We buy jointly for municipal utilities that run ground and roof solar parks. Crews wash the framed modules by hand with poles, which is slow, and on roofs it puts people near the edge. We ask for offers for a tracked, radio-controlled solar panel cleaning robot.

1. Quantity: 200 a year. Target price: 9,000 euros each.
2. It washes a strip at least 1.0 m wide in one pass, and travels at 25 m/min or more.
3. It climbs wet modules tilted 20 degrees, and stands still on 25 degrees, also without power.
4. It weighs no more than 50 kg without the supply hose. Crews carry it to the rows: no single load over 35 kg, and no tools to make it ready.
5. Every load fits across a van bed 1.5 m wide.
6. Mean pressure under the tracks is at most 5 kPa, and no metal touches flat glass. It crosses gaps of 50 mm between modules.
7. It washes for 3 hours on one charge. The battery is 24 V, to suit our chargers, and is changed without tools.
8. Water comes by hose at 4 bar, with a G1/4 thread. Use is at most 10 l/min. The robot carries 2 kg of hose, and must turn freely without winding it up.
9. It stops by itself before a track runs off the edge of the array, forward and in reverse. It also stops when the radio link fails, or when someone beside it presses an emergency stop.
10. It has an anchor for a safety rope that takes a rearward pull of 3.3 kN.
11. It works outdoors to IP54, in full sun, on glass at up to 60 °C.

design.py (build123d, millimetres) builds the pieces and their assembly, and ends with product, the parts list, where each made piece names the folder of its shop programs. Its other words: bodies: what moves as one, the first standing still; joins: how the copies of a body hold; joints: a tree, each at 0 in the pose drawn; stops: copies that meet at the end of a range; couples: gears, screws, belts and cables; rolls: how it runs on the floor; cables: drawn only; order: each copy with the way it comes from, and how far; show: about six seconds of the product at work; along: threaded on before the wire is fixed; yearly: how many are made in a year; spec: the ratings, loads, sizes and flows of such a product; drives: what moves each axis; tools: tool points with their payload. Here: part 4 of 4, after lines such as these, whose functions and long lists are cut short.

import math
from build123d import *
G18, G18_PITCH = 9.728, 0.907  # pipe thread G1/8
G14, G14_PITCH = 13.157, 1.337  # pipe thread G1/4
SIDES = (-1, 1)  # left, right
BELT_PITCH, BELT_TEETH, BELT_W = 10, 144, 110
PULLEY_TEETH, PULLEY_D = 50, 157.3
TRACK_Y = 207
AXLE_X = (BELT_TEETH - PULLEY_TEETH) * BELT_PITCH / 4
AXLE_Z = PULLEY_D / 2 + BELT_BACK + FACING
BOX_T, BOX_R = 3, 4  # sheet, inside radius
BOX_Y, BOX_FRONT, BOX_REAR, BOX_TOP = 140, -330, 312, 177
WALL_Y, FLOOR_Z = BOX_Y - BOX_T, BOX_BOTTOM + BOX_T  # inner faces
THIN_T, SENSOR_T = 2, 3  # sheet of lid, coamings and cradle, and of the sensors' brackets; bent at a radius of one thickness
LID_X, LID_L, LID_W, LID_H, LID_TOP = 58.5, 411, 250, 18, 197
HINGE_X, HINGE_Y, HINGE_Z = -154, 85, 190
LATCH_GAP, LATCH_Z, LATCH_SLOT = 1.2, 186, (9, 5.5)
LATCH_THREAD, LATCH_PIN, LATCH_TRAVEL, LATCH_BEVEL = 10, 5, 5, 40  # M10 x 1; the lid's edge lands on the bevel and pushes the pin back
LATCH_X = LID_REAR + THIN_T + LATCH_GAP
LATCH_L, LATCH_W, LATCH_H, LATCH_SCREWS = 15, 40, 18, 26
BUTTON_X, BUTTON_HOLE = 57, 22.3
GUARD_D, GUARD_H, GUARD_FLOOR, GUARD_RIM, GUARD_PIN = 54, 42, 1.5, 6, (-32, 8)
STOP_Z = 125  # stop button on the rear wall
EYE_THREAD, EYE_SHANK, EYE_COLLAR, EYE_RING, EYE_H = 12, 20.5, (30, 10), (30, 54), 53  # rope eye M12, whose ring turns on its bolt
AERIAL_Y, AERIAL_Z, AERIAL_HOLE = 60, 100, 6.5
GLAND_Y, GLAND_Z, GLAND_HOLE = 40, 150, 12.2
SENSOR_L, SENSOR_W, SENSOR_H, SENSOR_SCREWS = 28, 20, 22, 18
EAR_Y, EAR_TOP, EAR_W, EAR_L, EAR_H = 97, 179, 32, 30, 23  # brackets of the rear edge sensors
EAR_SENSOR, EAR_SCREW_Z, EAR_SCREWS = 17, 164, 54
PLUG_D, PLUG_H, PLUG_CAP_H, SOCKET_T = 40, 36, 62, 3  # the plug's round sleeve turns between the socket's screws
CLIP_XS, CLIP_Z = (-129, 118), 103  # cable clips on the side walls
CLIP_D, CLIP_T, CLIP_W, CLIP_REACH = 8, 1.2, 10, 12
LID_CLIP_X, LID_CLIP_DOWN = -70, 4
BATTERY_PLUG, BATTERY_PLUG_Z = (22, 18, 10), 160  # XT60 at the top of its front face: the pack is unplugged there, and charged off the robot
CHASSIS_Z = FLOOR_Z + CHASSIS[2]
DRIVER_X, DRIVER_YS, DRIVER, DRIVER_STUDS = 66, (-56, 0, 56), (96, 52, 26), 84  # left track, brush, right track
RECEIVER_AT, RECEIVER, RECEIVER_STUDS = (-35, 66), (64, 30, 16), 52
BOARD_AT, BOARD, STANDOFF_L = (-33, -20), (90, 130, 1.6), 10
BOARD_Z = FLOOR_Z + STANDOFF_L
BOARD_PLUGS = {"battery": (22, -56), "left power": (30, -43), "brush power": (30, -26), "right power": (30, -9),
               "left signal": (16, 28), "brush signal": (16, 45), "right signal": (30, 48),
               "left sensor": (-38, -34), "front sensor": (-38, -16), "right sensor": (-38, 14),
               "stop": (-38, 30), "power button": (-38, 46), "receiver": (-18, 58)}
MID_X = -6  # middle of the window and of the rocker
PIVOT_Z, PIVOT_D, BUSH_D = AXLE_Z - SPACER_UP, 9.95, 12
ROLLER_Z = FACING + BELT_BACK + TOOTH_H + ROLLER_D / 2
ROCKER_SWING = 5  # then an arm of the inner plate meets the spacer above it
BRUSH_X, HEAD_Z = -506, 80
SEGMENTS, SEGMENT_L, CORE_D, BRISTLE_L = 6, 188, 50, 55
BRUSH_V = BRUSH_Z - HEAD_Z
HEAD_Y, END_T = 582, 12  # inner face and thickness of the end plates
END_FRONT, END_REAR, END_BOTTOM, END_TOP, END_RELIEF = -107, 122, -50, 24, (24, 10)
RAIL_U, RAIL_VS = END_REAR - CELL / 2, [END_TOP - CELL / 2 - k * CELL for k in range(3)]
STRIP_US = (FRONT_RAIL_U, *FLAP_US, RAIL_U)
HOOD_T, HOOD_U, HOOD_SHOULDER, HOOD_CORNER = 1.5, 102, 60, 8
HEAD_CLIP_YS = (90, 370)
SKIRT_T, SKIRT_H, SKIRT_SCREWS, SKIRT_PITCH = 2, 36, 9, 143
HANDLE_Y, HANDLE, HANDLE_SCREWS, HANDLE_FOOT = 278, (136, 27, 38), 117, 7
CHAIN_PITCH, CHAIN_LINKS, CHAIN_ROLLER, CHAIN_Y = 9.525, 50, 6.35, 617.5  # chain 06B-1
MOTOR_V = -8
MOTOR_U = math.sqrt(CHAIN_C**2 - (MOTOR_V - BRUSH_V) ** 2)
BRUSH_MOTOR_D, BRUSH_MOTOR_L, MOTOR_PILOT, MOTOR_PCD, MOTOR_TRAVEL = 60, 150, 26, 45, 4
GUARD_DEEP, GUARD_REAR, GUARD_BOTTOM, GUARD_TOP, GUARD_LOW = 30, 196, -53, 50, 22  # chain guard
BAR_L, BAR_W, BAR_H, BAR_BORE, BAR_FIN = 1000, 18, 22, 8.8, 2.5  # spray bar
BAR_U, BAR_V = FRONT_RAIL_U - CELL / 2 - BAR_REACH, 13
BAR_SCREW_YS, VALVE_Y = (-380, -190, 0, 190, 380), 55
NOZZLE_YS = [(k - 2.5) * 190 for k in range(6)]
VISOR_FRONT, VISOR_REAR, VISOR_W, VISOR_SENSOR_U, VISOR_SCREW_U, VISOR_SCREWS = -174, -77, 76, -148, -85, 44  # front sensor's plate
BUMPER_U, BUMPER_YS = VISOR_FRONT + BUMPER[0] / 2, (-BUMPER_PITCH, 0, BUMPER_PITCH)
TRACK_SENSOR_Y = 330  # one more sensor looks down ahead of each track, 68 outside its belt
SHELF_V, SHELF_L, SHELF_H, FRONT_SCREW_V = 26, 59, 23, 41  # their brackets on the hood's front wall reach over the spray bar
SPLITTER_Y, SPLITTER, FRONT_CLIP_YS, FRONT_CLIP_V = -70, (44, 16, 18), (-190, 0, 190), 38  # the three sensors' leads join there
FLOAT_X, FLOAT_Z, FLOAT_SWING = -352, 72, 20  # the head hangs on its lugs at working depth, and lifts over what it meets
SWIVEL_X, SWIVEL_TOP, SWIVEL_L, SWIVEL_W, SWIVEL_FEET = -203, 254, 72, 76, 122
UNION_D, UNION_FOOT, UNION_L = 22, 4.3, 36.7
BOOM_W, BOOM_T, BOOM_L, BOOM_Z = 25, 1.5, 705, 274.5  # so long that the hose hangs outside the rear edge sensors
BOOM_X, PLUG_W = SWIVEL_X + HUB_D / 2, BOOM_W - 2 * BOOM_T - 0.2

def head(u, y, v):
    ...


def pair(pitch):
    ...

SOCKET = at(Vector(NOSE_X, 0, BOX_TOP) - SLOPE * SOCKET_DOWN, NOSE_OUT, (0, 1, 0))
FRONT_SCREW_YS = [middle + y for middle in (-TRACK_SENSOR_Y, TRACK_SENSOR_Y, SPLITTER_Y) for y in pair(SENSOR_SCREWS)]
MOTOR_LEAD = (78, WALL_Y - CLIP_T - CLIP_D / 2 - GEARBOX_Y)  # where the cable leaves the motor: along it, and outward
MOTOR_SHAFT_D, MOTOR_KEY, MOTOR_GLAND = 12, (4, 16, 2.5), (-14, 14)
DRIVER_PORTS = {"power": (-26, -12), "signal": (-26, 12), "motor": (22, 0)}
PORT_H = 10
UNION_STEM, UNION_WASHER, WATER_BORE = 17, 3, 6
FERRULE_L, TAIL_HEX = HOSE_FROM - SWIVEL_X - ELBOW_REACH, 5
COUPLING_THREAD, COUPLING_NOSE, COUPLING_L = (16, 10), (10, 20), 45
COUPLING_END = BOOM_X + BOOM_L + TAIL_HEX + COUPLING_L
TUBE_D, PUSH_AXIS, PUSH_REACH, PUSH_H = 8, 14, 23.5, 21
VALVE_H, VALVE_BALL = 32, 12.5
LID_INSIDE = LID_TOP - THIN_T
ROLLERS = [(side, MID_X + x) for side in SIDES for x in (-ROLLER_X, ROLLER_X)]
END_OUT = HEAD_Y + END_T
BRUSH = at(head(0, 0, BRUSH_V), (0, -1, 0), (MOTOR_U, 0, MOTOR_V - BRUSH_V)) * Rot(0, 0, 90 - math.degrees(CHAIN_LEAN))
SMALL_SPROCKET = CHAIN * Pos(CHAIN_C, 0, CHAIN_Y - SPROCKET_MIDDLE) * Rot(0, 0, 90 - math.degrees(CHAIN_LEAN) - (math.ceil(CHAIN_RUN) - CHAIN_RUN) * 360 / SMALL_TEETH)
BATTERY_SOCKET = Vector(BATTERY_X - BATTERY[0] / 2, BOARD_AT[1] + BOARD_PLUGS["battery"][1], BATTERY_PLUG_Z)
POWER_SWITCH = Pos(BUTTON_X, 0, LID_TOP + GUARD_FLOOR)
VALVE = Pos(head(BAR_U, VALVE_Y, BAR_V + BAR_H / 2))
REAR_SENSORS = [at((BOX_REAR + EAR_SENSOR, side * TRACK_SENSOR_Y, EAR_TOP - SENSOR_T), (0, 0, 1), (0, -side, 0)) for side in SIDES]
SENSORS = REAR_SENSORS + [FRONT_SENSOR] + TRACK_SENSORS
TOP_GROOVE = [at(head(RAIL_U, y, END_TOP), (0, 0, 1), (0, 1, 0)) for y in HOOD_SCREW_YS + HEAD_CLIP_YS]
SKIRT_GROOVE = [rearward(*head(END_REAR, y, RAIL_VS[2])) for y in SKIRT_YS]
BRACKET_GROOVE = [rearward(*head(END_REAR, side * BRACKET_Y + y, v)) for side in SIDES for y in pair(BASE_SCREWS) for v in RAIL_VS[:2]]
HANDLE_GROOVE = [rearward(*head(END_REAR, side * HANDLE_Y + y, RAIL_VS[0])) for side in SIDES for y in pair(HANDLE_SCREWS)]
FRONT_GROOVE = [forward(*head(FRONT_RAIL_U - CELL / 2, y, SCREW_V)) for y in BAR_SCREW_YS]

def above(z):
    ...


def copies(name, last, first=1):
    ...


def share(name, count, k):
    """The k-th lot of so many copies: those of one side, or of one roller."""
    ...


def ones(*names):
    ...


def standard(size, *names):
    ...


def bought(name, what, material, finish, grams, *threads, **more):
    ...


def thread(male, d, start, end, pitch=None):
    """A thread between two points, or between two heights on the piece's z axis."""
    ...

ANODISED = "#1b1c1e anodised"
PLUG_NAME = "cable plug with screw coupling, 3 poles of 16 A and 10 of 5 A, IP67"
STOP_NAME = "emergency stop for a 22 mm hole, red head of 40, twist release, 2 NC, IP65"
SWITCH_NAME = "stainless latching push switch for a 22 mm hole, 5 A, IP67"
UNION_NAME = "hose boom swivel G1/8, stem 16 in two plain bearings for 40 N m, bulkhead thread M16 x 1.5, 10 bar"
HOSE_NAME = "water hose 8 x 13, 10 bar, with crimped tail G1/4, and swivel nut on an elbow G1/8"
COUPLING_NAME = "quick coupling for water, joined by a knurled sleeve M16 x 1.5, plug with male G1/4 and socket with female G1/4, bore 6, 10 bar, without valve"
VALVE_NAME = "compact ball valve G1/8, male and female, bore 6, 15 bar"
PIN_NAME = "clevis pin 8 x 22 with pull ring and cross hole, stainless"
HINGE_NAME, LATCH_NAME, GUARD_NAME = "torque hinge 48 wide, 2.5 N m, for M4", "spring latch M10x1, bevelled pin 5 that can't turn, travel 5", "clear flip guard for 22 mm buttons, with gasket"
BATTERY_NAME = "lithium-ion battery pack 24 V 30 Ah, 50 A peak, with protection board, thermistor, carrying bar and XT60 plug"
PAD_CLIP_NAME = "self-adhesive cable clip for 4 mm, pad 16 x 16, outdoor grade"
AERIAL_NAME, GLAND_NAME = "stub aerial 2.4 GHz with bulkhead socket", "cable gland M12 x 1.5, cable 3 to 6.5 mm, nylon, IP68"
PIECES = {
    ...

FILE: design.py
    **bought("Pulley circlip", "shaft circlip DIN 471 20 x 1.2, groove 19 x 1.3", "stainless spring steel 301", "steel", 1.3, flexible=True),
    **bought("Idler circlip", "shaft circlip DIN 471 20 x 1.2, groove 19 x 1.3", "stainless spring steel 301", "steel", 1.3, flexible=True),
    **bought("Brush pin", "slotted spring pin ISO 8752 5 x 40, stainless", "stainless spring steel 301", "steel", 3.7),
    **bought("Boom pin", "slotted spring pin ISO 8752 5 x 28, stainless", "stainless spring steel 301", "steel", 2.6),
    **bought("Inlet pin", "slotted spring pin ISO 8752 3 x 28, stainless", "stainless spring steel 301", "steel", 0.9),

    **bought("Battery", BATTERY_NAME, "ABS", "#2456a8 plastic", 4500), **bought("Battery plug", BATTERY_NAME, "PA6", "#ecc21e plastic", 8),
    **bought("Battery strap", "two-part hook-and-loop cinch strap, 25 wide, 2 thick", "fabric", "black fabric", 16, flexible=True),
    **bought("Motor driver", "brushless motor driver 24 V, 8 A rated, 16 A peak, with Hall inputs, enable input and brake output", "aluminium 6063-T6", ANODISED, 170),
    **bought("Receiver", "radio receiver 2.4 GHz, 5 V, serial output with fail-safe", "ABS", "black plastic", 25),
    **bought("Aerial", AERIAL_NAME, "ABS", "black plastic", 10, thread(True, 6.35, 0, -10, 0.706)), **bought("Aerial nut", AERIAL_NAME, "brass C360", "brass", 1, thread(False, 6.35, 0, 2.5, 0.706)),
    # The edge sensors measure, and the controller judges. A lifting head lengthens the three front readings smoothly and in step, which gives its angle:
    # from 118 to 233 in the middle and from 84 to 199 before the tracks. An edge is a reading that jumps to 30 or more beyond the glass at that angle,
    # one beyond 250, or none; the rear sensors don't float, and allow their own height plus 30
    **bought("Edge sensor", "laser distance sensor 24 V, class 1, range 30 to 400 mm, 200 readings a second, output 0 to 5 V, M3 brass inserts, IP67", "ABS", "black plastic", 25,
             *[thread(False, 3, (x, 0, 0), (x, 0, -7)) for x in pair(SENSOR_SCREWS)]),
    **bought("Lead splitter", "moulded splitter for three sensor leads on one cable of 5 cores, 24 V, IP67", "PA6", "black plastic", 18),
    **bought("Head socket", "flange socket with screw coupling, 3 poles of 16 A and 10 of 5 A, IP67", "PA6", "black plastic", 35, thread(True, 30, 4, 15, 1.5)), **bought("Head plug", PLUG_NAME, "PA6", "#ecc21e plastic", 40, thread(False, 30, 3, 16, 1.5)), **bought("Head plug cap", PLUG_NAME, "PA6", "black plastic", 20),
    **bought("Stop button body", STOP_NAME, "PA6", "black plastic", 14, thread(True, 22, -0.5, -13, 1.5)), **bought("Stop button head", STOP_NAME, "PA6", "red plastic", 14),
    **bought("Stop button contacts", STOP_NAME, "PA6", "grey plastic", 32, thread(False, 22, 0, -11, 1.5)),
    **bought("Power switch", SWITCH_NAME, "stainless steel 304", "stainless steel", 29, thread(True, 22, 0, -16, 1)), **bought("Power button", SWITCH_NAME, "stainless steel 304", "stainless steel", 5),
    **bought("Power switch nut", SWITCH_NAME, "brass C360", "nickel", 5, thread(False, 22, 0, 3, 1)),
    **bought("Guard base", GUARD_NAME, "PC", "clear", 5), **bought("Guard cover", GUARD_NAME, "PC", "clear", 14),
    **bought("Cable gland", GLAND_NAME, "PA6", "black plastic", 4, thread(True, 12, 0, -8, 1.5)), **bought("Gland nut", GLAND_NAME, "PA6", "black plastic", 1, thread(False, 12, 0, 5, 1.5)),
    **bought("Wall clip", "nylon P-clip for 8 mm, hole 5.3", "PA6", "black plastic", 1), **bought("Head clip", "nylon P-clip for 8 mm, hole 5.3", "PA6", "black plastic", 1),
    **bought("Lid clip", PAD_CLIP_NAME, "PA6", "black plastic", 0.7), **bought("Hood clip", PAD_CLIP_NAME, "PA6", "black plastic", 0.7),
    **bought("Rear clip", PAD_CLIP_NAME, "PA6", "black plastic", 0.7),

    **bought("Hinge foot", HINGE_NAME, "zinc", "black paint", 22), **bought("Hinge leaf", HINGE_NAME, "zinc", "black paint", 14),
    **bought("Latch body", LATCH_NAME, "stainless steel 303", "stainless steel", 10, thread(True, LATCH_THREAD, -1, -LATCH_L, 1)), **bought("Latch plunger", LATCH_NAME, "stainless steel 303", "black", 8),
    **bought("Handle", "bridge handle, 117 between holes, for M5", "PA6-GF30", "#ecc82a plastic", 50),
    **bought("Ring pin", PIN_NAME, "stainless steel 304", "stainless steel", 13), **bought("Pin ring", PIN_NAME, "stainless steel 304", "stainless steel", 1.5),
    **bought("R-clip", "R-clip 1.6 for a pin of 8, stainless", "stainless spring steel 301", "stainless steel", 1.2, flexible=True),
    **bought("Rope eye", "swivelling eye bolt M12, rigid ring that turns on the bolt, 500 kg in every direction, stainless", "stainless steel 304", "stainless steel", 200, thread(True, EYE_THREAD, 0, -EYE_SHANK)),
    **bought("Slot nut", "hammer nut for profile 20, slot 6, M5, stainless", "stainless steel 304", "stainless steel", 1, thread(False, 5, 1.3, -3.1)),
    **bought("Axle washer", "spacer sleeve 10.5 x 20 x 12, stainless", "stainless steel 304", "stainless steel", 22),
    **bought("Head bracket washer", "heavy washer DIN 7349 M5, 15 x 2, stainless", "stainless steel 304", "stainless steel", 2.4),
    **bought("Lug washer", "heavy washer DIN 7349 M5, 15 x 2, stainless", "stainless steel 304", "stainless steel", 2.4),
    **bought("Roller spacer", "spacer ring 12 x 16 x 2, stainless", "stainless steel 304", "stainless steel", 1.4),
    **bought("Union washer", "large washer ISO 7093 M16, 50 x 3, stainless", "stainless steel 304", "stainless steel", 41),
    **bought("Guard post", "hexagon spacer M5, 30 long, with a stud of 6, stainless", "stainless steel 303", "stainless steel", 12, thread(True, 5, 0, -6), thread(False, 5, GUARD_DEEP, GUARD_DEEP - 10)),
    **bought("Shaft washer", "large washer ISO 7093 M5, 15 x 1.2, stainless", "stainless steel 304", "stainless steel", 1.5),
    **bought("Roller washer", "large washer ISO 7093 M5, 15 x 1.2, stainless", "stainless steel 304", "stainless steel", 1.5),

    **bought("Union stem", UNION_NAME, "stainless steel 303", "stainless steel", 70, thread(True, 16, 0, -UNION_STEM, 1.5), thread(False, G18, -UNION_STEM, 7 - UNION_STEM, G18_PITCH)),
    **bought("Union body", UNION_NAME, "stainless steel 303", "stainless steel", 62, thread(False, G18, UNION_FOOT + UNION_L, UNION_FOOT + UNION_L - 7, G18_PITCH)),
    **bought("Union nut", UNION_NAME, "stainless steel 303", "stainless steel", 19, thread(False, 16, 0, 8, 1.5)),
    **bought("Hose", HOSE_NAME, "TPU", "#e8841c rubber", 70, flexible=True), **bought("Hose ferrule", HOSE_NAME, "stainless steel 304", "stainless steel", 9),
    **bought("Hose elbow", HOSE_NAME, "brass CW617N", "brass", 40, thread(True, G18, 0, -6, G18_PITCH)), **bought("Hose tail", HOSE_NAME, "brass C360", "brass", 20, thread(True, G14, 0, -9, G14_PITCH)),
    **bought("Coupling plug", COUPLING_NAME, "brass CW617N", "nickel", 35, thread(True, G14, 0, -9, G14_PITCH), thread(True, COUPLING_THREAD[0], TAIL_HEX, TAIL_HEX + COUPLING_THREAD[1] - 1, 1.5)),
    **bought("Coupling socket", COUPLING_NAME, "brass CW617N", "nickel", 70, thread(False, G14, COUPLING_L, COUPLING_L - 12, G14_PITCH), thread(False, COUPLING_THREAD[0], 0, COUPLING_THREAD[1], 1.5)),
    **bought("Push-in elbow", "push-in elbow G1/8 for tube 8", "brass C360", "nickel", 14, thread(True, G18, 0, -6, G18_PITCH)),
    **bought("Push-in fitting", "push-in fitting G1/8 for tube 8", "brass C360", "nickel", 13, thread(True, G18, 0, -6, G18_PITCH)),
    **bought("Valve body", VALVE_NAME, "brass CW617N", "nickel", 45, thread(True, G18, 0, -6, G18_PITCH), thread(False, G18, VALVE_H, VALVE_H - 7.5, G18_PITCH)),
    **bought("Valve handle", VALVE_NAME, "aluminium 6061-T6", "black", 6),
    **bought("Nozzle", "flat fan nozzle 110 degrees, G1/8, 1.2 l/min at 3 bar", "stainless steel 303", "stainless steel", 9, thread(True, G18, 0, -6, G18_PITCH)),
    **bought("Bar plug", "screw plug DIN 906 R1/8, stainless", "stainless steel 304", "stainless steel", 3, thread(True, G18, 0, -8, G18_PITCH)),

    # Screws in tapped metal get medium thread locker; screws, studs and nuts in the box's skin, and pipe threads, get sealant
    **standard("STUD M6x15", "Wall stud"), **standard("STUD M4x12", "Floor stud", "Unit stud"), **standard("STANDOFF M3x10", "Board standoff"),
    **standard("CLINCH M4", "Deck nut", "Rear nut", "Nose nut", "Lid nut", "Hood nut"), **standard("CLINCH M5", "Guide nut", "Swivel nut", "Chain guard nut"), **standard("CLINCH M6", "Coupling nut"),
    **standard("ISO10511 M4", "Floor nut", "Unit nut"), **standard("ISO7040 M5", "Wall clip nut"), **standard("ISO4035 M8", "Tension nut"),
    **standard("ISO7089 M6", "Flap washer"),
    **standard("ISO4017 M10x140", "Axle bolt"), **standard("ISO4017 M5x12", "Brush motor screw"),
    **standard("ISO4762 M4x16", "Outer housing screw"), **standard("ISO4762 M5x12", "Lug screw", "Shaft screw", "Handle screw"),
    **standard("ISO4762 M5x16", "Side plate screw"), **standard("ISO4762 M5x20", "Tension block screw"), **standard("ISO4762 M5x25", "Guide screw"),
    **standard("ISO4762 M6x20", "Wall housing screw"), **standard("ISO4762 M8x40", "Tension screw"),
    **standard("ISO7380 M3x6", "Board screw", "Bumper screw"), **standard("ISO7380 M3x8", "Sensor screw", "Hood cap screw"),
    **standard("ISO7380 M4x8", "Hinge foot screw", "Hinge leaf screw", "Sensor plate screw", "Hood front screw"), **standard("ISO7380 M4x10", "Socket screw", "Sensor bracket screw", "Hand grip screw"),
    **standard("ISO7380 M5x6", "Hood screw"), **standard("ISO7380 M5x8", "Spray bar screw", "Chain guard screw", "Head clip screw", "Right flap screw", "Skirt screw"),
    **standard("ISO7380 M5x10", "Swivel screw"), **standard("ISO7380 M5x12", "Roller screw", "Wall clip screw", "Motor plate screw", "Left flap screw", "Head bracket screw"),
    **standard("ISO7380 M5x25", "Upper rail screw"), **standard("ISO7380 M5x30", "Left rail screw", "Right rail screw"), **standard("ISO7380 M5x50", "Pull screw"),
    **standard("ISO10642 M4x25", "Latch screw"), **standard("ISO10642 M6x20", "Coupling screw"),
    **standard("ISO4026 M5x6", "Motor sprocket screw"), **standard("ISO4026 M5x10", "Brush sprocket screw"), **standard("ISO4026 M6x10", "Hub set screw"),
}

HANDS = list(enumerate(("left", "right")))
RAIL_NUTS = len(TOP_GROOVE + SKIRT_GROOVE + BRACKET_GROOVE + HANDLE_GROOVE)
SLOT_NUTS = copies("Slot nut", RAIL_NUTS + len(FRONT_GROOVE))
FRONT_SCREWS, HOOD_NUTS, HOOD_CLIPS = copies("Hood front screw", len(FRONT_SCREW_YS)), copies("Hood nut", 2 + len(FRONT_SCREW_YS)), copies("Hood clip", len(FRONT_CLIP_YS))
BUMPER_SCREWS = copies("Bumper screw", len(BUMPER_YS))
HEAD_SENSORS, HEAD_SENSOR_SCREWS = copies("Edge sensor", len(SENSORS), len(REAR_SENSORS) + 1), copies("Sensor screw", 2 * len(SENSORS), 2 * len(REAR_SENSORS) + 1)
BODIES = {
    "frame": ones("Tub"),
    "head": ones("Rear rail", "Front rail", "Left end plate", "Right end plate", "Motor plate", "Upper rail screw", "Brush motor", "Chain",
                 "Chain guard", "Hood", "Left flap", "Right flap", "Skirt", "Skirt strip", "Sensor plate", "Bumper strip", "Lead splitter", "Spray bar", "Valve body", "Push-in fitting")
    + [copy for name in ("Head bracket", "Float bush", "Stop lug", "Lug washer", "Lug screw", "Brush bearing outer ring", "Left rail screw", "Motor plate screw", "Guard post", "Chain guard screw", "Hood cap", "Sensor shelf",
                         "Head clip", "Head clip screw", "Flap strip", "Left flap screw", "Handle", "Sensor plate screw", "Bar plug") for copy in copies(name, 2)]
    + [copy for name in ("Brush motor screw", "Chain guard nut", "Hood screw", "Hood cap screw", "Right flap screw", "Handle screw") for copy in copies(name, 4)]
    + SLOT_NUTS + copies("Flap washer", 2 * len(STRIP_US)) + copies("Right rail screw", 3) + copies("Skirt screw", SKIRT_SCREWS) + copies("Spray bar screw", len(BAR_SCREW_YS)) + copies("Nozzle", len(NOZZLE_YS))
    + copies("Head bracket washer", len(BRACKET_GROOVE)) + copies("Head bracket screw", len(BRACKET_GROOVE)) + HOOD_NUTS + FRONT_SCREWS + BUMPER_SCREWS + HOOD_CLIPS + HEAD_SENSORS + HEAD_SENSOR_SCREWS,
    "brush": ones("Brush tube", "Idle stub", "Drive stub", "Brush key", "Brush sprocket", "Brush sprocket screw", "Brush pin", "Brush buffer") + copies("Brush bearing inner ring", 2) + copies("Brush segment", SEGMENTS),
    "brush motor": ones("Brush motor shaft", "Motor sprocket", "Motor sprocket screw"),
    "valve": ones("Valve handle"),
    "boom": ones("Union body", "Boom hub", "Hub set screw", "Boom", "Boom pin", "Inlet block", "Inlet pin", "Hose tail", "Hose elbow", "Hose", "Coupling plug", "Coupling socket") + copies("Hose ferrule", 2),
    "lid": ones("Lid", "Lid grip", "Lid gasket", "Lid clip", "Guard base", "Power switch", "Power switch nut") + copies("Lid nut", 4) + copies("Hinge leaf", 2) + copies("Hinge leaf screw", 4),
    "latch": ones("Latch plunger"), "guard": ones("Guard cover"), "power button": ones("Power button"), "stop button": ones("Stop button head"),
}
# Bushes, lip seals and spring pins are sold oversize, and keys sit in P9 seats: all are drawn at their fitted size
JOINS = (
    [["Deck-1", "Tub-1", "weld"], ["Battery cradle-1", "Tub-1", "weld"], ["Anchor bar-1", "Tub-1", "weld"],
     ["Coaming-1", "Deck-1", "weld"], ["Coaming-2", "Deck-1", "weld"], ["Lid grip-1", "Lid-1", "weld"],
     ["Hood cap-1", "Hood-1", "weld"], ["Hood cap-2", "Hood-1", "weld"], ["Lid gasket-1", "Lid-1", "glue"], ["Lid clip-1", "Lid-1", "glue"],
     ["Battery-1", "Battery cradle-1", "rests"], ["Battery strap-1", "Battery cradle-1", "tie"],
     ["Boom pin-1", "Boom hub-1", "press"], ["Boom pin-1", "Boom-1", "press"], ["Inlet pin-1", "Inlet block-1", "press"], ["Inlet pin-1", "Boom-1", "press"],
     ["Brush pin-1", "Drive stub-1", "press"], ["Drive stub-1", "Brush tube-1", "press"], ["Idle stub-1", "Brush tube-1", "press"],
     ["Hose-1", "Hose elbow-1", "crimp"], ["Hose-1", "Hose tail-1", "crimp"], ["Hose ferrule-1", "Hose-1", "crimp"], ["Hose ferrule-2", "Hose-1", "crimp"],
     ["Brush key-1", "Drive stub-1", "press"], ["Brush bearing inner ring-1", "Idle stub-1", "press"], ["Brush bearing inner ring-2", "Drive stub-1", "press"],
     ["Brush bearing outer ring-2", "Right end plate-1", "press"]]
    + [[clip, "Hood-1", "glue"] for clip in HOOD_CLIPS]
    + [["Rear clip-1", "Left sensor bracket-1", "glue"], ["Rear clip-2", "Right sensor bracket-1", "glue"]]
    # self-clinching nuts and studs: the sheet flows into their undercut as they are pressed in
    + [[copy, f"{sheet}-1", "press"] for sheet, name, count in (
        ("Tub", "Wall stud", 14), ("Tub", "Floor stud", 4), ("Tub", "Guide nut", 8), ("Tub", "Coupling nut", 6), ("Deck", "Swivel nut", 4), ("Deck", "Deck nut", 6),
        ("Deck", "Rear nut", 4), ("Deck", "Nose nut", 2), ("Lid", "Lid nut", 4), ("Hood", "Hood nut", len(HOOD_NUTS)), ("Chain guard", "Chain guard nut", 4), ("Mounting plate", "Unit stud", 8),
        ("Mounting plate", "Board standoff", 6)) for copy in copies(name, count)]
)
JOINTS, COUPLES, STOPS, DRIVES = [], [], [], []
Y = [0, -1, 0]  # wheels that turn about this roll forward


def hinge(name, on, point, axis=Y, **more):
    return {"name": name, "type": "hinge", "on": on, "moves": name, "at": list(point), "axis": list(axis), **more}


def slide(name, on, point, axis, travel, **more):
    return {"name": name, "type": "slide", "on": on, "moves": name, "at": list(point), "axis": list(axis), "range": [0, travel], **more}


# Belt tension, chain tension and the brush's height are set with tools and then clamped, so they are no joints here
for k, hand in HANDS:
    n, y, Hand = k + 1, SIDES[k] * TRACK_Y, hand.capitalize()
    BODIES[f"{hand} drive"] = [f"{Hand} gearmotor output-1"] + share("Pulley key", 2, k) + [f"{name}-{n}" for name in (
        "Drive shaft", "Gearbox key", "Drive pulley", "Pulley circlip", "Wall bearing inner ring", "Plate bearing inner ring", "Shaft washer", "Shaft screw")]
    BODIES[f"{hand} idler"] = [f"Idler pulley-{n}"] + share("Idler bearing outer ring", 2, k)
    BODIES[f"{hand} rocker"] = [copy for name, count in (("Inner rocker", 1), ("Outer rocker", 1), ("Rocker bush", 2), ("Roller axle", 2), ("Roller bearing inner ring", 4),
                                                         ("Roller spacer", 4), ("Roller washer", 4), ("Roller screw", 4)) for copy in share(name, count, k)]
    JOINTS += [hinge(f"{hand} drive", "frame", (-AXLE_X, y, AXLE_Z)), hinge(f"{hand} idler", "frame", (AXLE_X, y, AXLE_Z)),
               hinge(f"{hand} rocker", "frame", (MID_X, y, PIVOT_Z), range=[-ROCKER_SWING, ROCKER_SWING], holds_by="load")]
    COUPLES.append({"follows": f"{hand} idler", "drive": f"{hand} drive", "between": [f"Idler pulley-{n}", f"Drive pulley-{n}"], "belt": f"Belt-{n}"})
    STOPS += [{"joint": f"{hand} rocker", "at": end * ROCKER_SWING, "between": [f"Inner rocker-{n}", spacer]} for end, spacer in zip(SIDES, share("Spacer", 6, k)[-2:])]
    DRIVES.append({"joint": f"{hand} drive", "by": [f"{Hand} gearmotor-1", f"{Hand} gearmotor output-1"], "rated": 10.5, "peak": 21, "speed": 360, "brake": True})
    JOINS += [[f"{a}-{n}", f"{b}-{n}", how] for a, b, how in (
        ("Gearbox key", "Drive shaft", "press"), ("Wall bearing inner ring", "Drive shaft", "press"), ("Wall bearing outer ring", "Wall housing", "press"),
        ("Shaft seal", "Wall housing", "press"), ("Plate bearing outer ring", "Outer housing", "press"), ("Pulley circlip", "Drive shaft", "snap"), ("Idler circlip", "Idler axle", "snap"))]
    JOINS += [[f"Float bush-{n}", f"Head bracket-{n}", "press"], [f"R-clip-{n}", f"Ring pin-{n}", "snap"]] + [[key, f"Drive shaft-{n}", "press"] for key in share("Pulley key", 2, k)]
    JOINS += [[copy, f"Idler pulley-{n}", "press"] for copy in share("Idler bearing outer ring", 2, k)]
    JOINS += [[bush, f"{plate} rocker-{n}", "press"] for bush, plate in zip(share("Rocker bush", 2, k), ("Inner", "Outer"))]
    for r, place in zip((2 * k, 2 * k + 1), ("front", "rear")):
        BODIES[f"{hand} {place} roller"] = [f"Roller-{r + 1}"] + share("Roller bearing outer ring", 2, r)
        JOINTS.append(hinge(f"{hand} {place} roller", f"{hand} rocker", (ROLLERS[r][1], y, ROLLER_Z)))
        JOINS += [[copy, f"Roller-{r + 1}", "press"] for copy in share("Roller bearing outer ring", 2, r)] + [[copy, f"Roller axle-{r + 1}", "press"] for copy in share("Roller bearing inner ring", 2, r)]
        COUPLES.append({"follows": f"{hand} {place} roller", "drive": f"{hand} drive", "between": [f"Roller-{r + 1}", f"Drive pulley-{n}"], "belt": f"Belt-{n}"})

LID_OPEN, GUARD_OPEN = 95, 120
JOINTS += [
    # at 0 the lugs carry the head: the bristles follow the glass, the flaps clear it by 3, and all metal by 25 or more
    hinge("head", "frame", (FLOAT_X, 0, FLOAT_Z), (0, 1, 0), range=[0, FLOAT_SWING], holds_by="load"),
    hinge("brush motor", "head", head(MOTOR_U, CHAIN_Y, MOTOR_V), (0, 1, 0)),
    hinge("brush", "head", head(0, 0, BRUSH_V), (0, 1, 0)),
    hinge("valve", "head", (VALVE * above(VALVE_BALL)).position, (0, 1, 0), range=[0, 90], holds_by=ones("Valve handle", "Valve body")),
    hinge("boom", "frame", (SWIVEL_X, 0, BOOM_Z), (0, 0, 1)),
    slide("latch", "frame", (LATCH_X + LATCH_L, 0, LATCH_Z), (1, 0, 0), LATCH_TRAVEL),
    hinge("lid", "frame", (HINGE_X, 0, HINGE_Z), range=[0, LID_OPEN], after={"latch": LATCH_TRAVEL, "boom": 180}, holds_by=ones("Hinge leaf", "Hinge foot")),
    hinge("guard", "lid", (BUTTON_X + GUARD_PIN[0], 0, LID_TOP + GUARD_PIN[1]), range=[0, GUARD_OPEN], after={"boom": 180}, holds_by="hand"),
    slide("power button", "lid", POWER_SWITCH.position, (0, 0, -1), 3),
    slide("stop button", "frame", (BOX_REAR, 0, STOP_Z), (-1, 0, 0), 5),
]
COUPLES.append({"follows": "brush", "drive": "brush motor", "between": ones("Brush sprocket", "Motor sprocket"), "belt": "Chain-1"})
STOPS += [{"joint": "head", "at": end, "between": ones("Stop lug", "Left coupling plate")} for end in (0, FLOAT_SWING)]
STOPS.append({"joint": "lid", "at": LID_OPEN, "between": ones("Lid", "Swivel bracket")})
DRIVES.append({"joint": "brush motor", "by": ones("Brush motor", "Brush motor shaft"), "rated": 3, "peak": 6, "speed": 2570})

# ---------------------------------------------------------------- order of assembly
TOP, BELOW, FRONT, REAR, LEFT, RIGHT = (0, 0, 1), (0, 0, -1), (-1, 0, 0), (1, 0, 0), (0, -1, 0), (0, 1, 0)


def put(what, way=None, travel=60):
    step = {"put": [what] if isinstance(what, str) else what}
    return {**step, "from": list(way), "travel": travel} if way else step


def through(what, *moves):
    """A piece that comes in by several straight moves, listed from its place outward."""
    return {**put(what), "path": [list(move) for move in moves]}


def group(name, *steps):
    return {"group": name, "steps": list(steps)}


def rings(name, n):
    return [f"{name} inner ring-{n}", f"{name} outer ring-{n}"]

def track_steps(k):
    n, side, Hand = k + 1, SIDES[k], HANDS[k][1].capitalize()
    out, back = (0, side, 0), (0, -side, 0)
    rollers = [group(f"roller {r + 1}", put(f"Roller-{r + 1}"), put(rings("Roller bearing", 2 * r + 1), back), put(f"Roller axle-{r + 1}", out, 100), put(rings("Roller bearing", 2 * r + 2), out),
                     put(f"Roller spacer-{2 * r + 1}", back), put(f"Roller spacer-{2 * r + 2}", out))
               for r in (2 * k, 2 * k + 1)]
    washers, screws, keys = share("Roller washer", 4, k), share("Roller screw", 4, k), share("Pulley key", 2, k)
    return [
        put(share("Wall clip screw", 2, k), out), *[through(share(name, 2, k), (0, -side * 45, 0), (10, 0, 0), (0, 0, 150)) for name in ("Wall clip", "Wall clip nut")],
        group(f"drive {n}", put(f"Wall housing-{n}"), put(f"Shaft seal-{n}", out), put(f"Drive shaft-{n}", out, 120), put(rings("Wall bearing", n), back, 100),
              put([f"Gearbox key-{n}", keys[0]], REAR), put(keys[1], FRONT), put(f"Housing O-ring-{n}", back, 100)),
        put(f"@drive {n}", out, 100),
        # the gearmotor comes down the hatch, and slides out along the shaft onto the housing's pilot
        through([f"{Hand} gearmotor-1", f"{Hand} gearmotor output-1"], (0, -side * 86, 0), (150, 0, 0), (0, 0, 200)), put(share("Wall housing screw", 4, k), out, 140),
        put(f"{Hand} coupling plate-1", out), put(share("Coupling screw", 3, k), out),
        group(f"guide {n}", put(f"Axle guide-{n}"), put(f"Axle slider-{n}", back), put(f"Pull screw-{n}", REAR)), put(f"@guide {n}", out), put(share("Guide screw", 4, k), out),
        *rollers,
        *[group(f"rocker {r + 1}", put(f"{plate} rocker-{n}"), put(f"Rocker bush-{r + 1}", way)) for r, plate, way in ((2 * k, "Inner", out), (2 * k + 1, "Outer", back))],
        group(f"bogie {n}", put(f"@rocker {2 * k + 1}"), put([f"@roller {2 * k + 1}", f"@roller {2 * k + 2}"], out), put(washers[::2], back), put(screws[::2], back),
              put(f"Rocker pivot-{n}", out), put(f"@rocker {2 * k + 2}", out), put(washers[1::2], out), put(screws[1::2], out)),
        put(f"@bogie {n}", out), put(share("Spacer", 6, k), out, 150),
        # the bearings are pressed in by their outer rings
        group(f"idler {n}", put(f"Idler pulley-{n}"), put(rings("Idler bearing", 2 * k + 1), back), put(rings("Idler bearing", 2 * k + 2), out), put(f"Idler axle-{n}", back, 130),
              put(f"Idler circlip-{n}", out)),
        # both pulleys are laid into the slack, endless belt, with its rib in their grooves; the three go on together, and come off so for a new belt
        group(f"track {n}", put(f"Drive pulley-{n}"), {"put": [f"Belt-{n}", f"Belt facing-{n}"], "in_place": "opened"}, put(f"@idler {n}", FRONT, 100)),
        put(f"@track {n}", out, 130), put(f"Pulley circlip-{n}", out),
        group(f"outer bearing {n}", put(f"Outer housing-{n}"), put(rings("Plate bearing", n), out)),
        group(f"side plate {n}", put(f"Side plate-{n}"), put(f"@outer bearing {n}", back), put(share("Outer housing screw", 2, k), out), put(f"Tension block-{n}", out),
              put(share("Tension block screw", 2, k), back)),
        put(f"@side plate {n}", out), put(share("Side plate screw", 7, k), out), put(f"Shaft washer-{n}", out), put(f"Shaft screw-{n}", out),
        # the grip goes in through the window, and up over its edge
        through(f"Hand grip-{n}", (0, 0, -18), (0, side * 60, 0)), put(share("Hand grip screw", 2, k), out),
        put(f"Axle washer-{n}", out), put(f"Axle bolt-{n}", out, 150), put(f"Tension nut-{n}", out), put(f"Tension screw-{n}", FRONT),
    ]


def from_hatch(what):
    """Parts on the inside of the rear wall come down the hatch and back to it."""
    return through(what, (-90, 0, 0), (0, 0, 150))


def slid_in(nuts, places):
    """Slot nuts go in from the nearer end of their rail, the innermost first."""
    return [put(nut, RIGHT if place.position.Y > 0 else LEFT, HEAD_Y + 10 - abs(place.position.Y)) for nut, place in sorted(zip(nuts, places), key=lambda p: abs(p[1].position.Y))]


def along(place, way):
    return tuple(round(c, 3) for c in (place * Pos(*way)).position - place.position)


ORDER = [
    put("Tub-1"),
    *[put(share("Wall stud", 7, k) + share("Guide nut", 4, k) + share("Coupling nut", 3, k), (0, -SIDES[k], 0)) for k in range(2)],
    put(copies("Floor stud", 4), BELOW), put(ones("Battery cradle", "Anchor bar"), TOP, 160),
    group("deck", put("Deck-1"), put(copies("Swivel nut", 4) + copies("Deck nut", 6), BELOW), put(copies("Rear nut", 4), FRONT), put(copies("Nose nut", 2), along(SOCKET, BELOW)),
          put("Coaming-1", TOP), put("Coaming-2", TOP)),
    put("@deck", TOP, 160),
    *track_steps(0), *track_steps(1),
    put("Rope eye-1", REAR), put("Aerial-1", REAR), from_hatch("Aerial nut-1"),
    put(copies("Cable gland", 2), REAR), from_hatch(copies("Gland nut", 2)), put(ones("Stop button body", "Stop button head"), REAR), from_hatch("Stop button contacts-1"),
    put(ones("Left sensor bracket", "Right sensor bracket"), REAR), put(copies("Sensor bracket screw", 4), REAR), put(copies("Rear clip", 2), REAR), put(copies("Edge sensor", 2), REAR), put(copies("Sensor screw", 4), TOP),
    put("Head socket-1", along(SOCKET, TOP)), put(copies("Socket screw", 2), along(SOCKET, TOP)),
    {"put": ones("Battery strap"), "in_place": "threaded"},
    group("electrics", put("Mounting plate-1"), put(copies("Unit stud", 8) + copies("Board standoff", 6), BELOW), put(copies("Motor driver", 3) + ones("Receiver"), TOP),
          put(copies("Unit nut", 8), TOP), put("Control board-1", TOP), put(copies("Board screw", 6), TOP)),
    put("@electrics", TOP, 200), put(copies("Floor nut", 4), TOP, 200), put(ones("Battery", "Battery plug"), TOP, 200),  # between the strap's open halves
    put("Latch block-1", TOP), put(copies("Latch screw", 2), TOP),
    group("lid", put("Lid-1"), put(copies("Lid nut", 4), REAR), put("Lid grip-1", REAR), put(ones("Lid gasket", "Lid clip"), BELOW),
          put(ones("Guard base"), TOP), put(ones("Power switch", "Power button"), TOP), put("Power switch nut-1", BELOW), put("Guard cover-1", TOP),
          *[put([f"Hinge foot-{n}", f"Hinge leaf-{n}"], FRONT) for n in (1, 2)], put(copies("Hinge leaf screw", 4), FRONT)),
    put("@lid", TOP), put(copies("Hinge foot screw", 4), TOP), put(ones("Latch body", "Latch plunger"), REAR),
    group("swivel", put("Swivel bracket-1"), put(ones("Union stem", "Union body"), TOP), put("Union washer-1", BELOW, 90), put("Union nut-1", BELOW, 90), put("Push-in elbow-1", BELOW, 90)),
    put("@swivel", TOP), put(copies("Swivel screw", 4), TOP, 90),
    put("Boom hub-1", TOP), put("Hub set screw-1", REAR), put("Boom-1", REAR), put("Boom pin-1", TOP),
    group("inlet", put("Inlet block-1"), put(["Hose tail-1", "Hose ferrule-2"], FRONT)), put("@inlet", REAR, 100), put("Inlet pin-1", TOP),
    put("Coupling plug-1", REAR), put("Coupling socket-1", REAR),
    put(ones("Hose elbow", "Hose ferrule"), TOP),
    {"put": ones("Hose"), "in_place": "threaded"},  # it comes crimped, is drawn through the boom with the inlet block, and is joined at the swivel nut

    group("brush", put("Brush tube-1"), put("Drive stub-1", RIGHT), put("Brush pin-1", along(BRUSH, REAR)), *[put(copy, LEFT, 2 * HEAD_Y) for copy in copies("Brush segment", SEGMENTS)[::-1]],
          put("Brush buffer-1", LEFT), put("Idle stub-1", LEFT), put(rings("Brush bearing", 1), LEFT)),
    group("right end", put("Right end plate-1"), put(rings("Brush bearing", 2), LEFT)),
    group("rear rail", put("Rear rail-1"), *slid_in(SLOT_NUTS[:RAIL_NUTS], TOP_GROOVE + SKIRT_GROOVE + BRACKET_GROOVE + HANDLE_GROOVE)),
    group("front rail", put("Front rail-1"), *slid_in(SLOT_NUTS[RAIL_NUTS:], FRONT_GROOVE)),
    group("hood", put("Hood-1"), put(HOOD_NUTS[:2], BELOW), put(HOOD_NUTS[2:], REAR), put("Hood cap-1", LEFT), put("Hood cap-2", RIGHT)),
    group("chain guard", put("Chain guard-1"), put(copies("Chain guard nut", 4), LEFT)),
    group("spray bar", put("Spray bar-1"), put("Bar plug-1", LEFT), put("Bar plug-2", RIGHT), put(copies("Nozzle", len(NOZZLE_YS)), BELOW),
          put(ones("Valve body", "Valve handle"), TOP), put("Push-in fitting-1", TOP)),
    *[group(f"{hand} bracket", put(f"Head bracket-{k + 1}"), put([f"Float bush-{k + 1}", f"Stop lug-{k + 1}"], (0, -SIDES[k], 0)),
            put(f"Lug washer-{k + 1}", (0, SIDES[k], 0)), put(f"Lug screw-{k + 1}", (0, SIDES[k], 0))) for k, hand in HANDS],
    group("head", put("@rear rail"), put("Left end plate-1", LEFT), put("Upper rail screw-1", LEFT), put("@front rail", FRONT), put("Left flap-1", LEFT),
          put(share("Flap washer", 4, 0), LEFT), put("Flap strip-1", LEFT), put(copies("Left rail screw", 2) + copies("Left flap screw", 2), LEFT),
          put("@brush", RIGHT, 2 * HEAD_Y + 40), put("@right end", RIGHT), put("Motor plate-1", RIGHT), put(copies("Right rail screw", 3) + copies("Motor plate screw", 2), RIGHT),
          put("Skirt-1", REAR), put("Skirt strip-1", REAR), put(copies("Skirt screw", SKIRT_SCREWS), REAR),
          put(ones("Brush motor", "Brush motor shaft"), LEFT), put(copies("Brush motor screw", 4), RIGHT), put("Brush key-1", along(BRUSH, REAR), 15),
          put(ones("Brush sprocket", "Motor sprocket"), RIGHT), put("Brush sprocket screw-1", along(BRUSH, REAR)), put("Motor sprocket screw-1", along(SMALL_SPROCKET, REAR)),
          put("@hood", TOP, 120), put(copies("Hood screw", 4) + copies("Hood cap screw", 4) + copies("Head clip", 2), TOP), put(copies("Head clip screw", 2), TOP),
          {"put": ones("Chain"), "in_place": "opened"},  # at its connecting link
          put(copies("Guard post", 2), RIGHT), put("@chain guard", RIGHT), put(copies("Chain guard screw", 2), RIGHT),
          put("Right flap-1", RIGHT), put(share("Flap washer", 4, 1), RIGHT), put("Flap strip-2", RIGHT), put(copies("Right flap screw", 4), RIGHT),
          put("@spray bar", FRONT), put(copies("Spray bar screw", len(BAR_SCREW_YS)), FRONT),
          put(copies("Sensor shelf", 2) + ones("Lead splitter") + HOOD_CLIPS, FRONT), put(FRONT_SCREWS, FRONT),
          put("Sensor plate-1", TOP), put(copies("Sensor plate screw", 2), TOP), put(HEAD_SENSORS, FRONT), put(HEAD_SENSOR_SCREWS, TOP),
          put("Bumper strip-1", FRONT), put(BUMPER_SCREWS, TOP),
          put(["@left bracket", "@right bracket"] + copies("Handle", 2), REAR), put(copies("Head bracket washer", 8), REAR), put(copies("Head bracket screw", 8) + copies("Handle screw", 4), REAR)),
    through("@head", (0, 0, 50), (-100, 0, 0)),
    *[put([f"Ring pin-{k + 1}", f"Pin ring-{k + 1}"], (0, SIDES[k], 0), 30) for k in range(2)], put(copies("R-clip", 2), TOP),
    put(ones("Head plug", "Head plug cap"), along(SOCKET, TOP)),
]


# ---------------------------------------------------------------- cables
def routed(d, *corners, body="frame"):
    """Points and directions along straight runs, with bends of three and a half diameters at the corners."""
    corners = [Vector(corner) for corner in corners]
    ways = [(b - a).normalized() for a, b in zip(corners, corners[1:])]
    points = [(corners[0], ways[0])]
    for corner, before, after in zip(corners[1:], ways, ways[1:]):
        reach = 3.5 * d * math.tan(math.radians(before.get_angle(after)) / 2)
        points += [(corner - before * reach, before), (corner + after * reach, after)]
    points.append((corners[-1], ways[-1]))
    return [[body, [round(c, 1) for c in point], [round(c, 3) for c in way]] for point, way in points]


def cable(d, *corners, body="frame"):
    return {"d": d, "finish": "black rubber", "through": routed(d, *corners, body=body)}


def hanging(d, *points):
    """A cable that hangs free, through (body, point, direction)."""
    return {"d": d, "finish": "black rubber", "through": [[body, [round(c, 1) for c in point], list(way)] for body, point, way in points]}


def on_board(name, z=None):
    x, y = BOARD_PLUGS[name]
    return BOARD_AT[0] + x, BOARD_AT[1] + y, z or BOARD_Z + BOARD[2] + (15 if name == "battery" else 10 if name.endswith("power") else 7)


def on_driver(k, port, z=None):
    x, y = DRIVER_PORTS[port]
    return DRIVER_X + x, DRIVER_YS[k] + y, z or CHASSIS_Z + DRIVER[2] + PORT_H


def on_socket(y, z):
    return tuple((SOCKET * Pos(y, 0, z)).position)


def on_splitter(side, out, v):
    return head(-HOOD_U - out, SPLITTER_Y + side * SPLITTER[0] / 2, v)


def along_wall(side, up, first, last):
    """Through a clip of a side wall, in its middle or its upper or lower half."""
    return [(x, side * (WALL_Y - CLIP_T - CLIP_D / 2), CLIP_Z + CLIP_REACH + up) for x in (first, last)]


OUT_OF_PLUG, HEAD_CLIP = along(SOCKET, TOP), (RAIL_U + CLIP_REACH, END_TOP + HOOD_T + CLIP_T + CLIP_D / 2)
# Supply rails
#   BATT  24 V, 10 A in use battery -> XT60 on the pack -> XT60 on the board -> slow 40 A maxi fuse in clips of its own rating; leads of 6 mm2
#   CTRL  24 V, 0.4 A       BATT -> 2 A fuse -> power button: 5 V converter, five edge sensors, and the stop button
#   COIL  24 V, 40 mA       CTRL -> stop button (first NC) -> relay coil -> transistor that the controller opens when the radio falls silent
#   DRIVE 24 V, 21 A rated, 41 A at all three peaks: BATT -> relay, 40 A -> a 15 A blade fuse for each driver -> XT30 -> lead of 2 x 1.5 mm2
#                           a branch's fuse carries its motor's peak, and opens at 20 A, under the 30 A peak of its plug
#                           the controller charges it from COIL through 33 ohm before it closes the relay, and won't start if it finds it live beforehand
#   ENABLE 5 V              controller -> stop button (second NC) -> the drivers' enable inputs: it stops them even if the relay sticks
#   5 V   0.2 A             converter -> controller, receiver, service lamp
# Loads
#   left and right track motors with their Hall sensors: drivers 1 and 3, 6.2 A rated, 12.5 A peak; one hybrid cable each (3 x 1.5 + 7 x 0.14 mm2)
#   their spring brakes, 0.3 A each: the brake outputs of the same drivers, through the same cables; they close without DRIVE or ENABLE,
#   brush motor with its Hall sensors: driver 2, 7.8 A rated, 15.6 A peak -> head socket -> plug -> the same cable along the rail
#   edge sensors: five analogue inputs of the controller; the three on the head through the splitter and the head's plug, the rear ones through glands
#   the box cools the drivers, so there is no fan
# Small plugs on the board, of which no two with unlike pins are alike
#   with 24 V, JST XH: power button 2 ways, rear sensors 3, stop button 4, the head's sensors 5
#   with 5 V only, JST PH: receiver 4 ways, the drivers' signals 5
CABLES = [
    cable(8, BATTERY_SOCKET - Vector(BATTERY_PLUG[0], 0, 0), on_board("battery", BATTERY_PLUG_Z), on_board("battery")),
    *[cable(5.8, on_board(f"{name} power"), on_board(f"{name} power", 96), on_driver(k, "power", 96), on_driver(k, "power")) for k, name in enumerate(("left", "brush", "right"))],
    *[cable(3, on_board(f"{name} signal"), on_board(f"{name} signal", z), on_driver(k, "signal", z), on_driver(k, "signal")) for k, (name, z) in enumerate((("left", 104), ("brush", 87), ("right", 86)))],
    *[cable(7, along_wall(side, 0, MOTOR_LEAD[0] - AXLE_X, 0)[0], along_wall(side, 0, 0, 0)[1], on_driver(side + 1, "motor", 130), on_driver(side + 1, "motor")) for side in SIDES],
    cable(7, on_driver(1, "motor"), on_driver(1, "motor", 130), on_socket(4, -42), on_socket(4, -16)),
    cable(3.5, on_board("front sensor"), on_board("front sensor", 125), on_socket(-5, -42), on_socket(-5, -16)),
    *[cable(3.5, on_board(f"{hand} sensor"), on_board(f"{hand} sensor", 108), (-20, side * 100, 102), (60, side * 120, 100), *along_wall(side, -1.9, 92, 245), (272, side * GLAND_Y, GLAND_Z),
            (BOX_REAR + 36, side * GLAND_Y, GLAND_Z), (BOX_REAR + 36, side * (GLAND_Y + 24), GLAND_Z), (BOX_REAR + EAR_SENSOR, side * (GLAND_Y + 60), EAR_TOP - SENSOR_T - LID_CLIP_DOWN),
            (BOX_REAR + EAR_SENSOR, side * (TRACK_SENSOR_Y - SENSOR_L / 2), EAR_TOP - SENSOR_T - LID_CLIP_DOWN)) for side, (_, hand) in zip(SIDES, HANDS)],
    cable(3.5, on_board("stop"), on_board("stop", 116), (30, -90, 112), *along_wall(-1, 1.9, 85, 222), (250, -105, STOP_Z), (250, 0, STOP_Z), (BOX_REAR - BOX_T - 44, 0, STOP_Z)),
    cable(3, on_board("receiver"), on_board("receiver", 72), (RECEIVER_AT[0] - 12, RECEIVER_AT[1], 72), (RECEIVER_AT[0] - 12, RECEIVER_AT[1], CHASSIS_Z + RECEIVER[2])),
    cable(3, (RECEIVER_AT[0] + 12, RECEIVER_AT[1], CHASSIS_Z + RECEIVER[2]), (RECEIVER_AT[0] + 12, RECEIVER_AT[1], 80), (20, 100, 108), *along_wall(1, 1.9, 85, 225), (258, 100, 112),
          (270, AERIAL_Y, AERIAL_Z), (BOX_REAR - 11, AERIAL_Y, AERIAL_Z)),
    hanging(3.5, ("lid", (BUTTON_X, 0, LID_TOP + GUARD_FLOOR - 37), BELOW), ("lid", (BUTTON_X - 16, 0, 146), FRONT),
            *[("lid", (LID_CLIP_X + x, 0, LID_INSIDE - LID_CLIP_DOWN), FRONT) for x in (12, -6)],  # then a loop that lets the lid open
            ("frame", (-112, 8, 164), (-0.8, 0.15, -0.6)), ("frame", (-165, 20, 118), BELOW), ("frame", (-130, 24, 88), REAR), ("frame", (-92, 26, 98), REAR),
            ("frame", on_board("power button", 75), BELOW), ("frame", on_board("power button"), BELOW)),
    hanging(7, ("frame", on_socket(5, PLUG_CAP_H), OUT_OF_PLUG), ("frame", (-378, 32, 228), (0, 1, 0)), ("frame", (-366, 56, 192), (0.3, 0, -1)),
            ("head", head(HEAD_CLIP[0] + 14, 57, HEAD_CLIP[1] + 30), (-0.3, 0, -1)), ("head", head(HEAD_CLIP[0], HEAD_CLIP_YS[0] - 6, HEAD_CLIP[1]), RIGHT),
            ("head", head(HEAD_CLIP[0], HANDLE_Y - 60, HEAD_CLIP[1] + 1), RIGHT), ("head", head(HEAD_CLIP[0], HEAD_CLIP_YS[1] + 6, HEAD_CLIP[1] + 0.5), RIGHT),
            ("head", head(MOTOR_U + MOTOR_GLAND[0], END_OUT - BRUSH_MOTOR_L - 8, MOTOR_V + MOTOR_GLAND[1]), RIGHT)),
    hanging(4.5, ("frame", on_socket(-5, PLUG_CAP_H), OUT_OF_PLUG), ("frame", (-378, -28, 230), (0, -1, 0)), ("frame", (-360, -48, 190), (0.3, 0, -1)),
            ("head", (-349, -50, 132), (0, 0, -1)), ("head", (-351, -68, 112), (-0.1, -1, 0)), ("head", (-366, -85, 128), (-0.7, 0, 0.7)), ("head", (-402, -72, 160), (-0.75, 0.3, 0.55)),
            ("head", (-490, -40, 196), (-0.95, 0.3, 0)), ("head", (-600, 10, 166), (-0.8, 0.5, -0.3)), ("head", (-640, 47, 140), (-0.35, 0.35, -0.87)),
            ("head", (-640, 32, 117), (0.3, -0.95, -0.1)), ("head", on_splitter(1, 14, FRONT_SCREW_V - 4), LEFT)),
    hanging(3.5, ("head", head(VISOR_SENSOR_U, SENSOR_L / 2, HOOD_SHOULDER - 9), RIGHT), ("head", head(VISOR_SENSOR_U + 14, SENSOR_L / 2 + 14, HOOD_SHOULDER - 10), REAR),
            ("head", head(VISOR_SENSOR_U + 28, SENSOR_L / 2, HOOD_SHOULDER - 12), LEFT), ("head", on_splitter(1, 14, FRONT_SCREW_V + 4), LEFT)),
    *[cable(3.5, *[head(VISOR_SENSOR_U, side * (TRACK_SENSOR_Y - y), SHELF_V - 9) for y in (SENSOR_L / 2, 40)],
            head(-HOOD_U - LID_CLIP_DOWN, side * (FRONT_CLIP_YS[-1] + 25), FRONT_CLIP_V), on_splitter(side, LID_CLIP_DOWN, FRONT_CLIP_V), body="head") for side in SIDES],
    hanging(TUBE_D, ("frame", (SWIVEL_X - PUSH_REACH + 15, 0, SWIVEL_TOP - UNION_STEM - PUSH_AXIS), FRONT), ("frame", (SWIVEL_X - PUSH_REACH - 4, 0, SWIVEL_TOP - UNION_STEM - PUSH_AXIS), FRONT),
            ("frame", (-348, 76, 241), (-0.72, 0.68, 0.14)), ("frame", (-505, 170, 254), FRONT), ("head", (-600, 110, 220), (-0.38, -0.75, -0.54)),
            ("head", VALVE.position + Vector(0, 0, VALVE_H + PUSH_H + 2), (0, 0, -1)), ("head", VALVE.position + Vector(0, 0, VALVE_H + PUSH_H - 15), BELOW)),
]


def driven(distance):
    """Both tracks run so far forward."""
    turn = 360 * distance / (PULLEY_TEETH * BELT_PITCH)
    return {"roll": distance, "left drive": turn, "right drive": turn}


product = {
    "name": "Tracked solar panel cleaning robot",
    "yearly": 200,
    "pieces": PIECES,
    "bodies": BODIES,
    "joins": JOINS,
    "joints": JOINTS,
    "stops": STOPS,
    "couples": COUPLES,
    "rolls": {"along": [-1, 0, 0], "wheels": []},  # it runs on its two belts, and steers by their difference
    "drives": DRIVES,
    "tools": [{"on": "Brush tube-1", "at": [BRUSH_X, 0, 0], "payload_kg": 0}, {"on": "Inlet block-1", "at": [BOOM_X + BOOM_L, 0, BOOM_Z], "payload_kg": 2}],
    "cables": CABLES,
    "order": ORDER,
    "show": [{"move": {**driven(500), "brush motor": 2160, "boom": 30}, "seconds": 2.5, "steady": True},
             {"move": {**driven(650), "brush motor": 3240, "head": 10, "boom": -35}, "seconds": 1.2, "steady": True},
             {"move": {**driven(0), "brush motor": 5400, "head": 0, "boom": 0}, "seconds": 2.5, "steady": True}],
    "spec": {
        "grams": 45000,
        "volts": 24, "watts": 240, "ip": 54, "run_hours": 3,
        "mates": [["Coupling socket-1", "G1/4"]],
        "loads": [{"on": "Inlet block-1", "newtons": 20, "way": [0, 0, -1]}, {"on": "Rope eye-1", "newtons": 3300, "way": [1, 0, 0]},
                  {"on": "Handle-1", "newtons": 130, "way": [0, 0, 1]}, {"on": "Handle-2", "newtons": 130, "way": [0, 0, 1]}],  # the whole head in one hand
        "flows": [{"of": "water", "bar": 4, "in": [COUPLING_END - 2, 0, BOOM_Z], "out": [SWIVEL_X - PUSH_REACH + 2, 0, SWIVEL_TOP - UNION_STEM - PUSH_AXIS], "bore": 5},
                  {"of": "water", "bar": 4, "in": list(VALVE.position + Vector(0, 0, VALVE_H + PUSH_H - 2)), "out": list(head(BAR_U, NOZZLE_YS[0], BAR_V - BAR_H / 2 - 5)),
                   "open": {"valve": 0}, "shut": {"valve": 90}, "bore": 4}],
    },
}
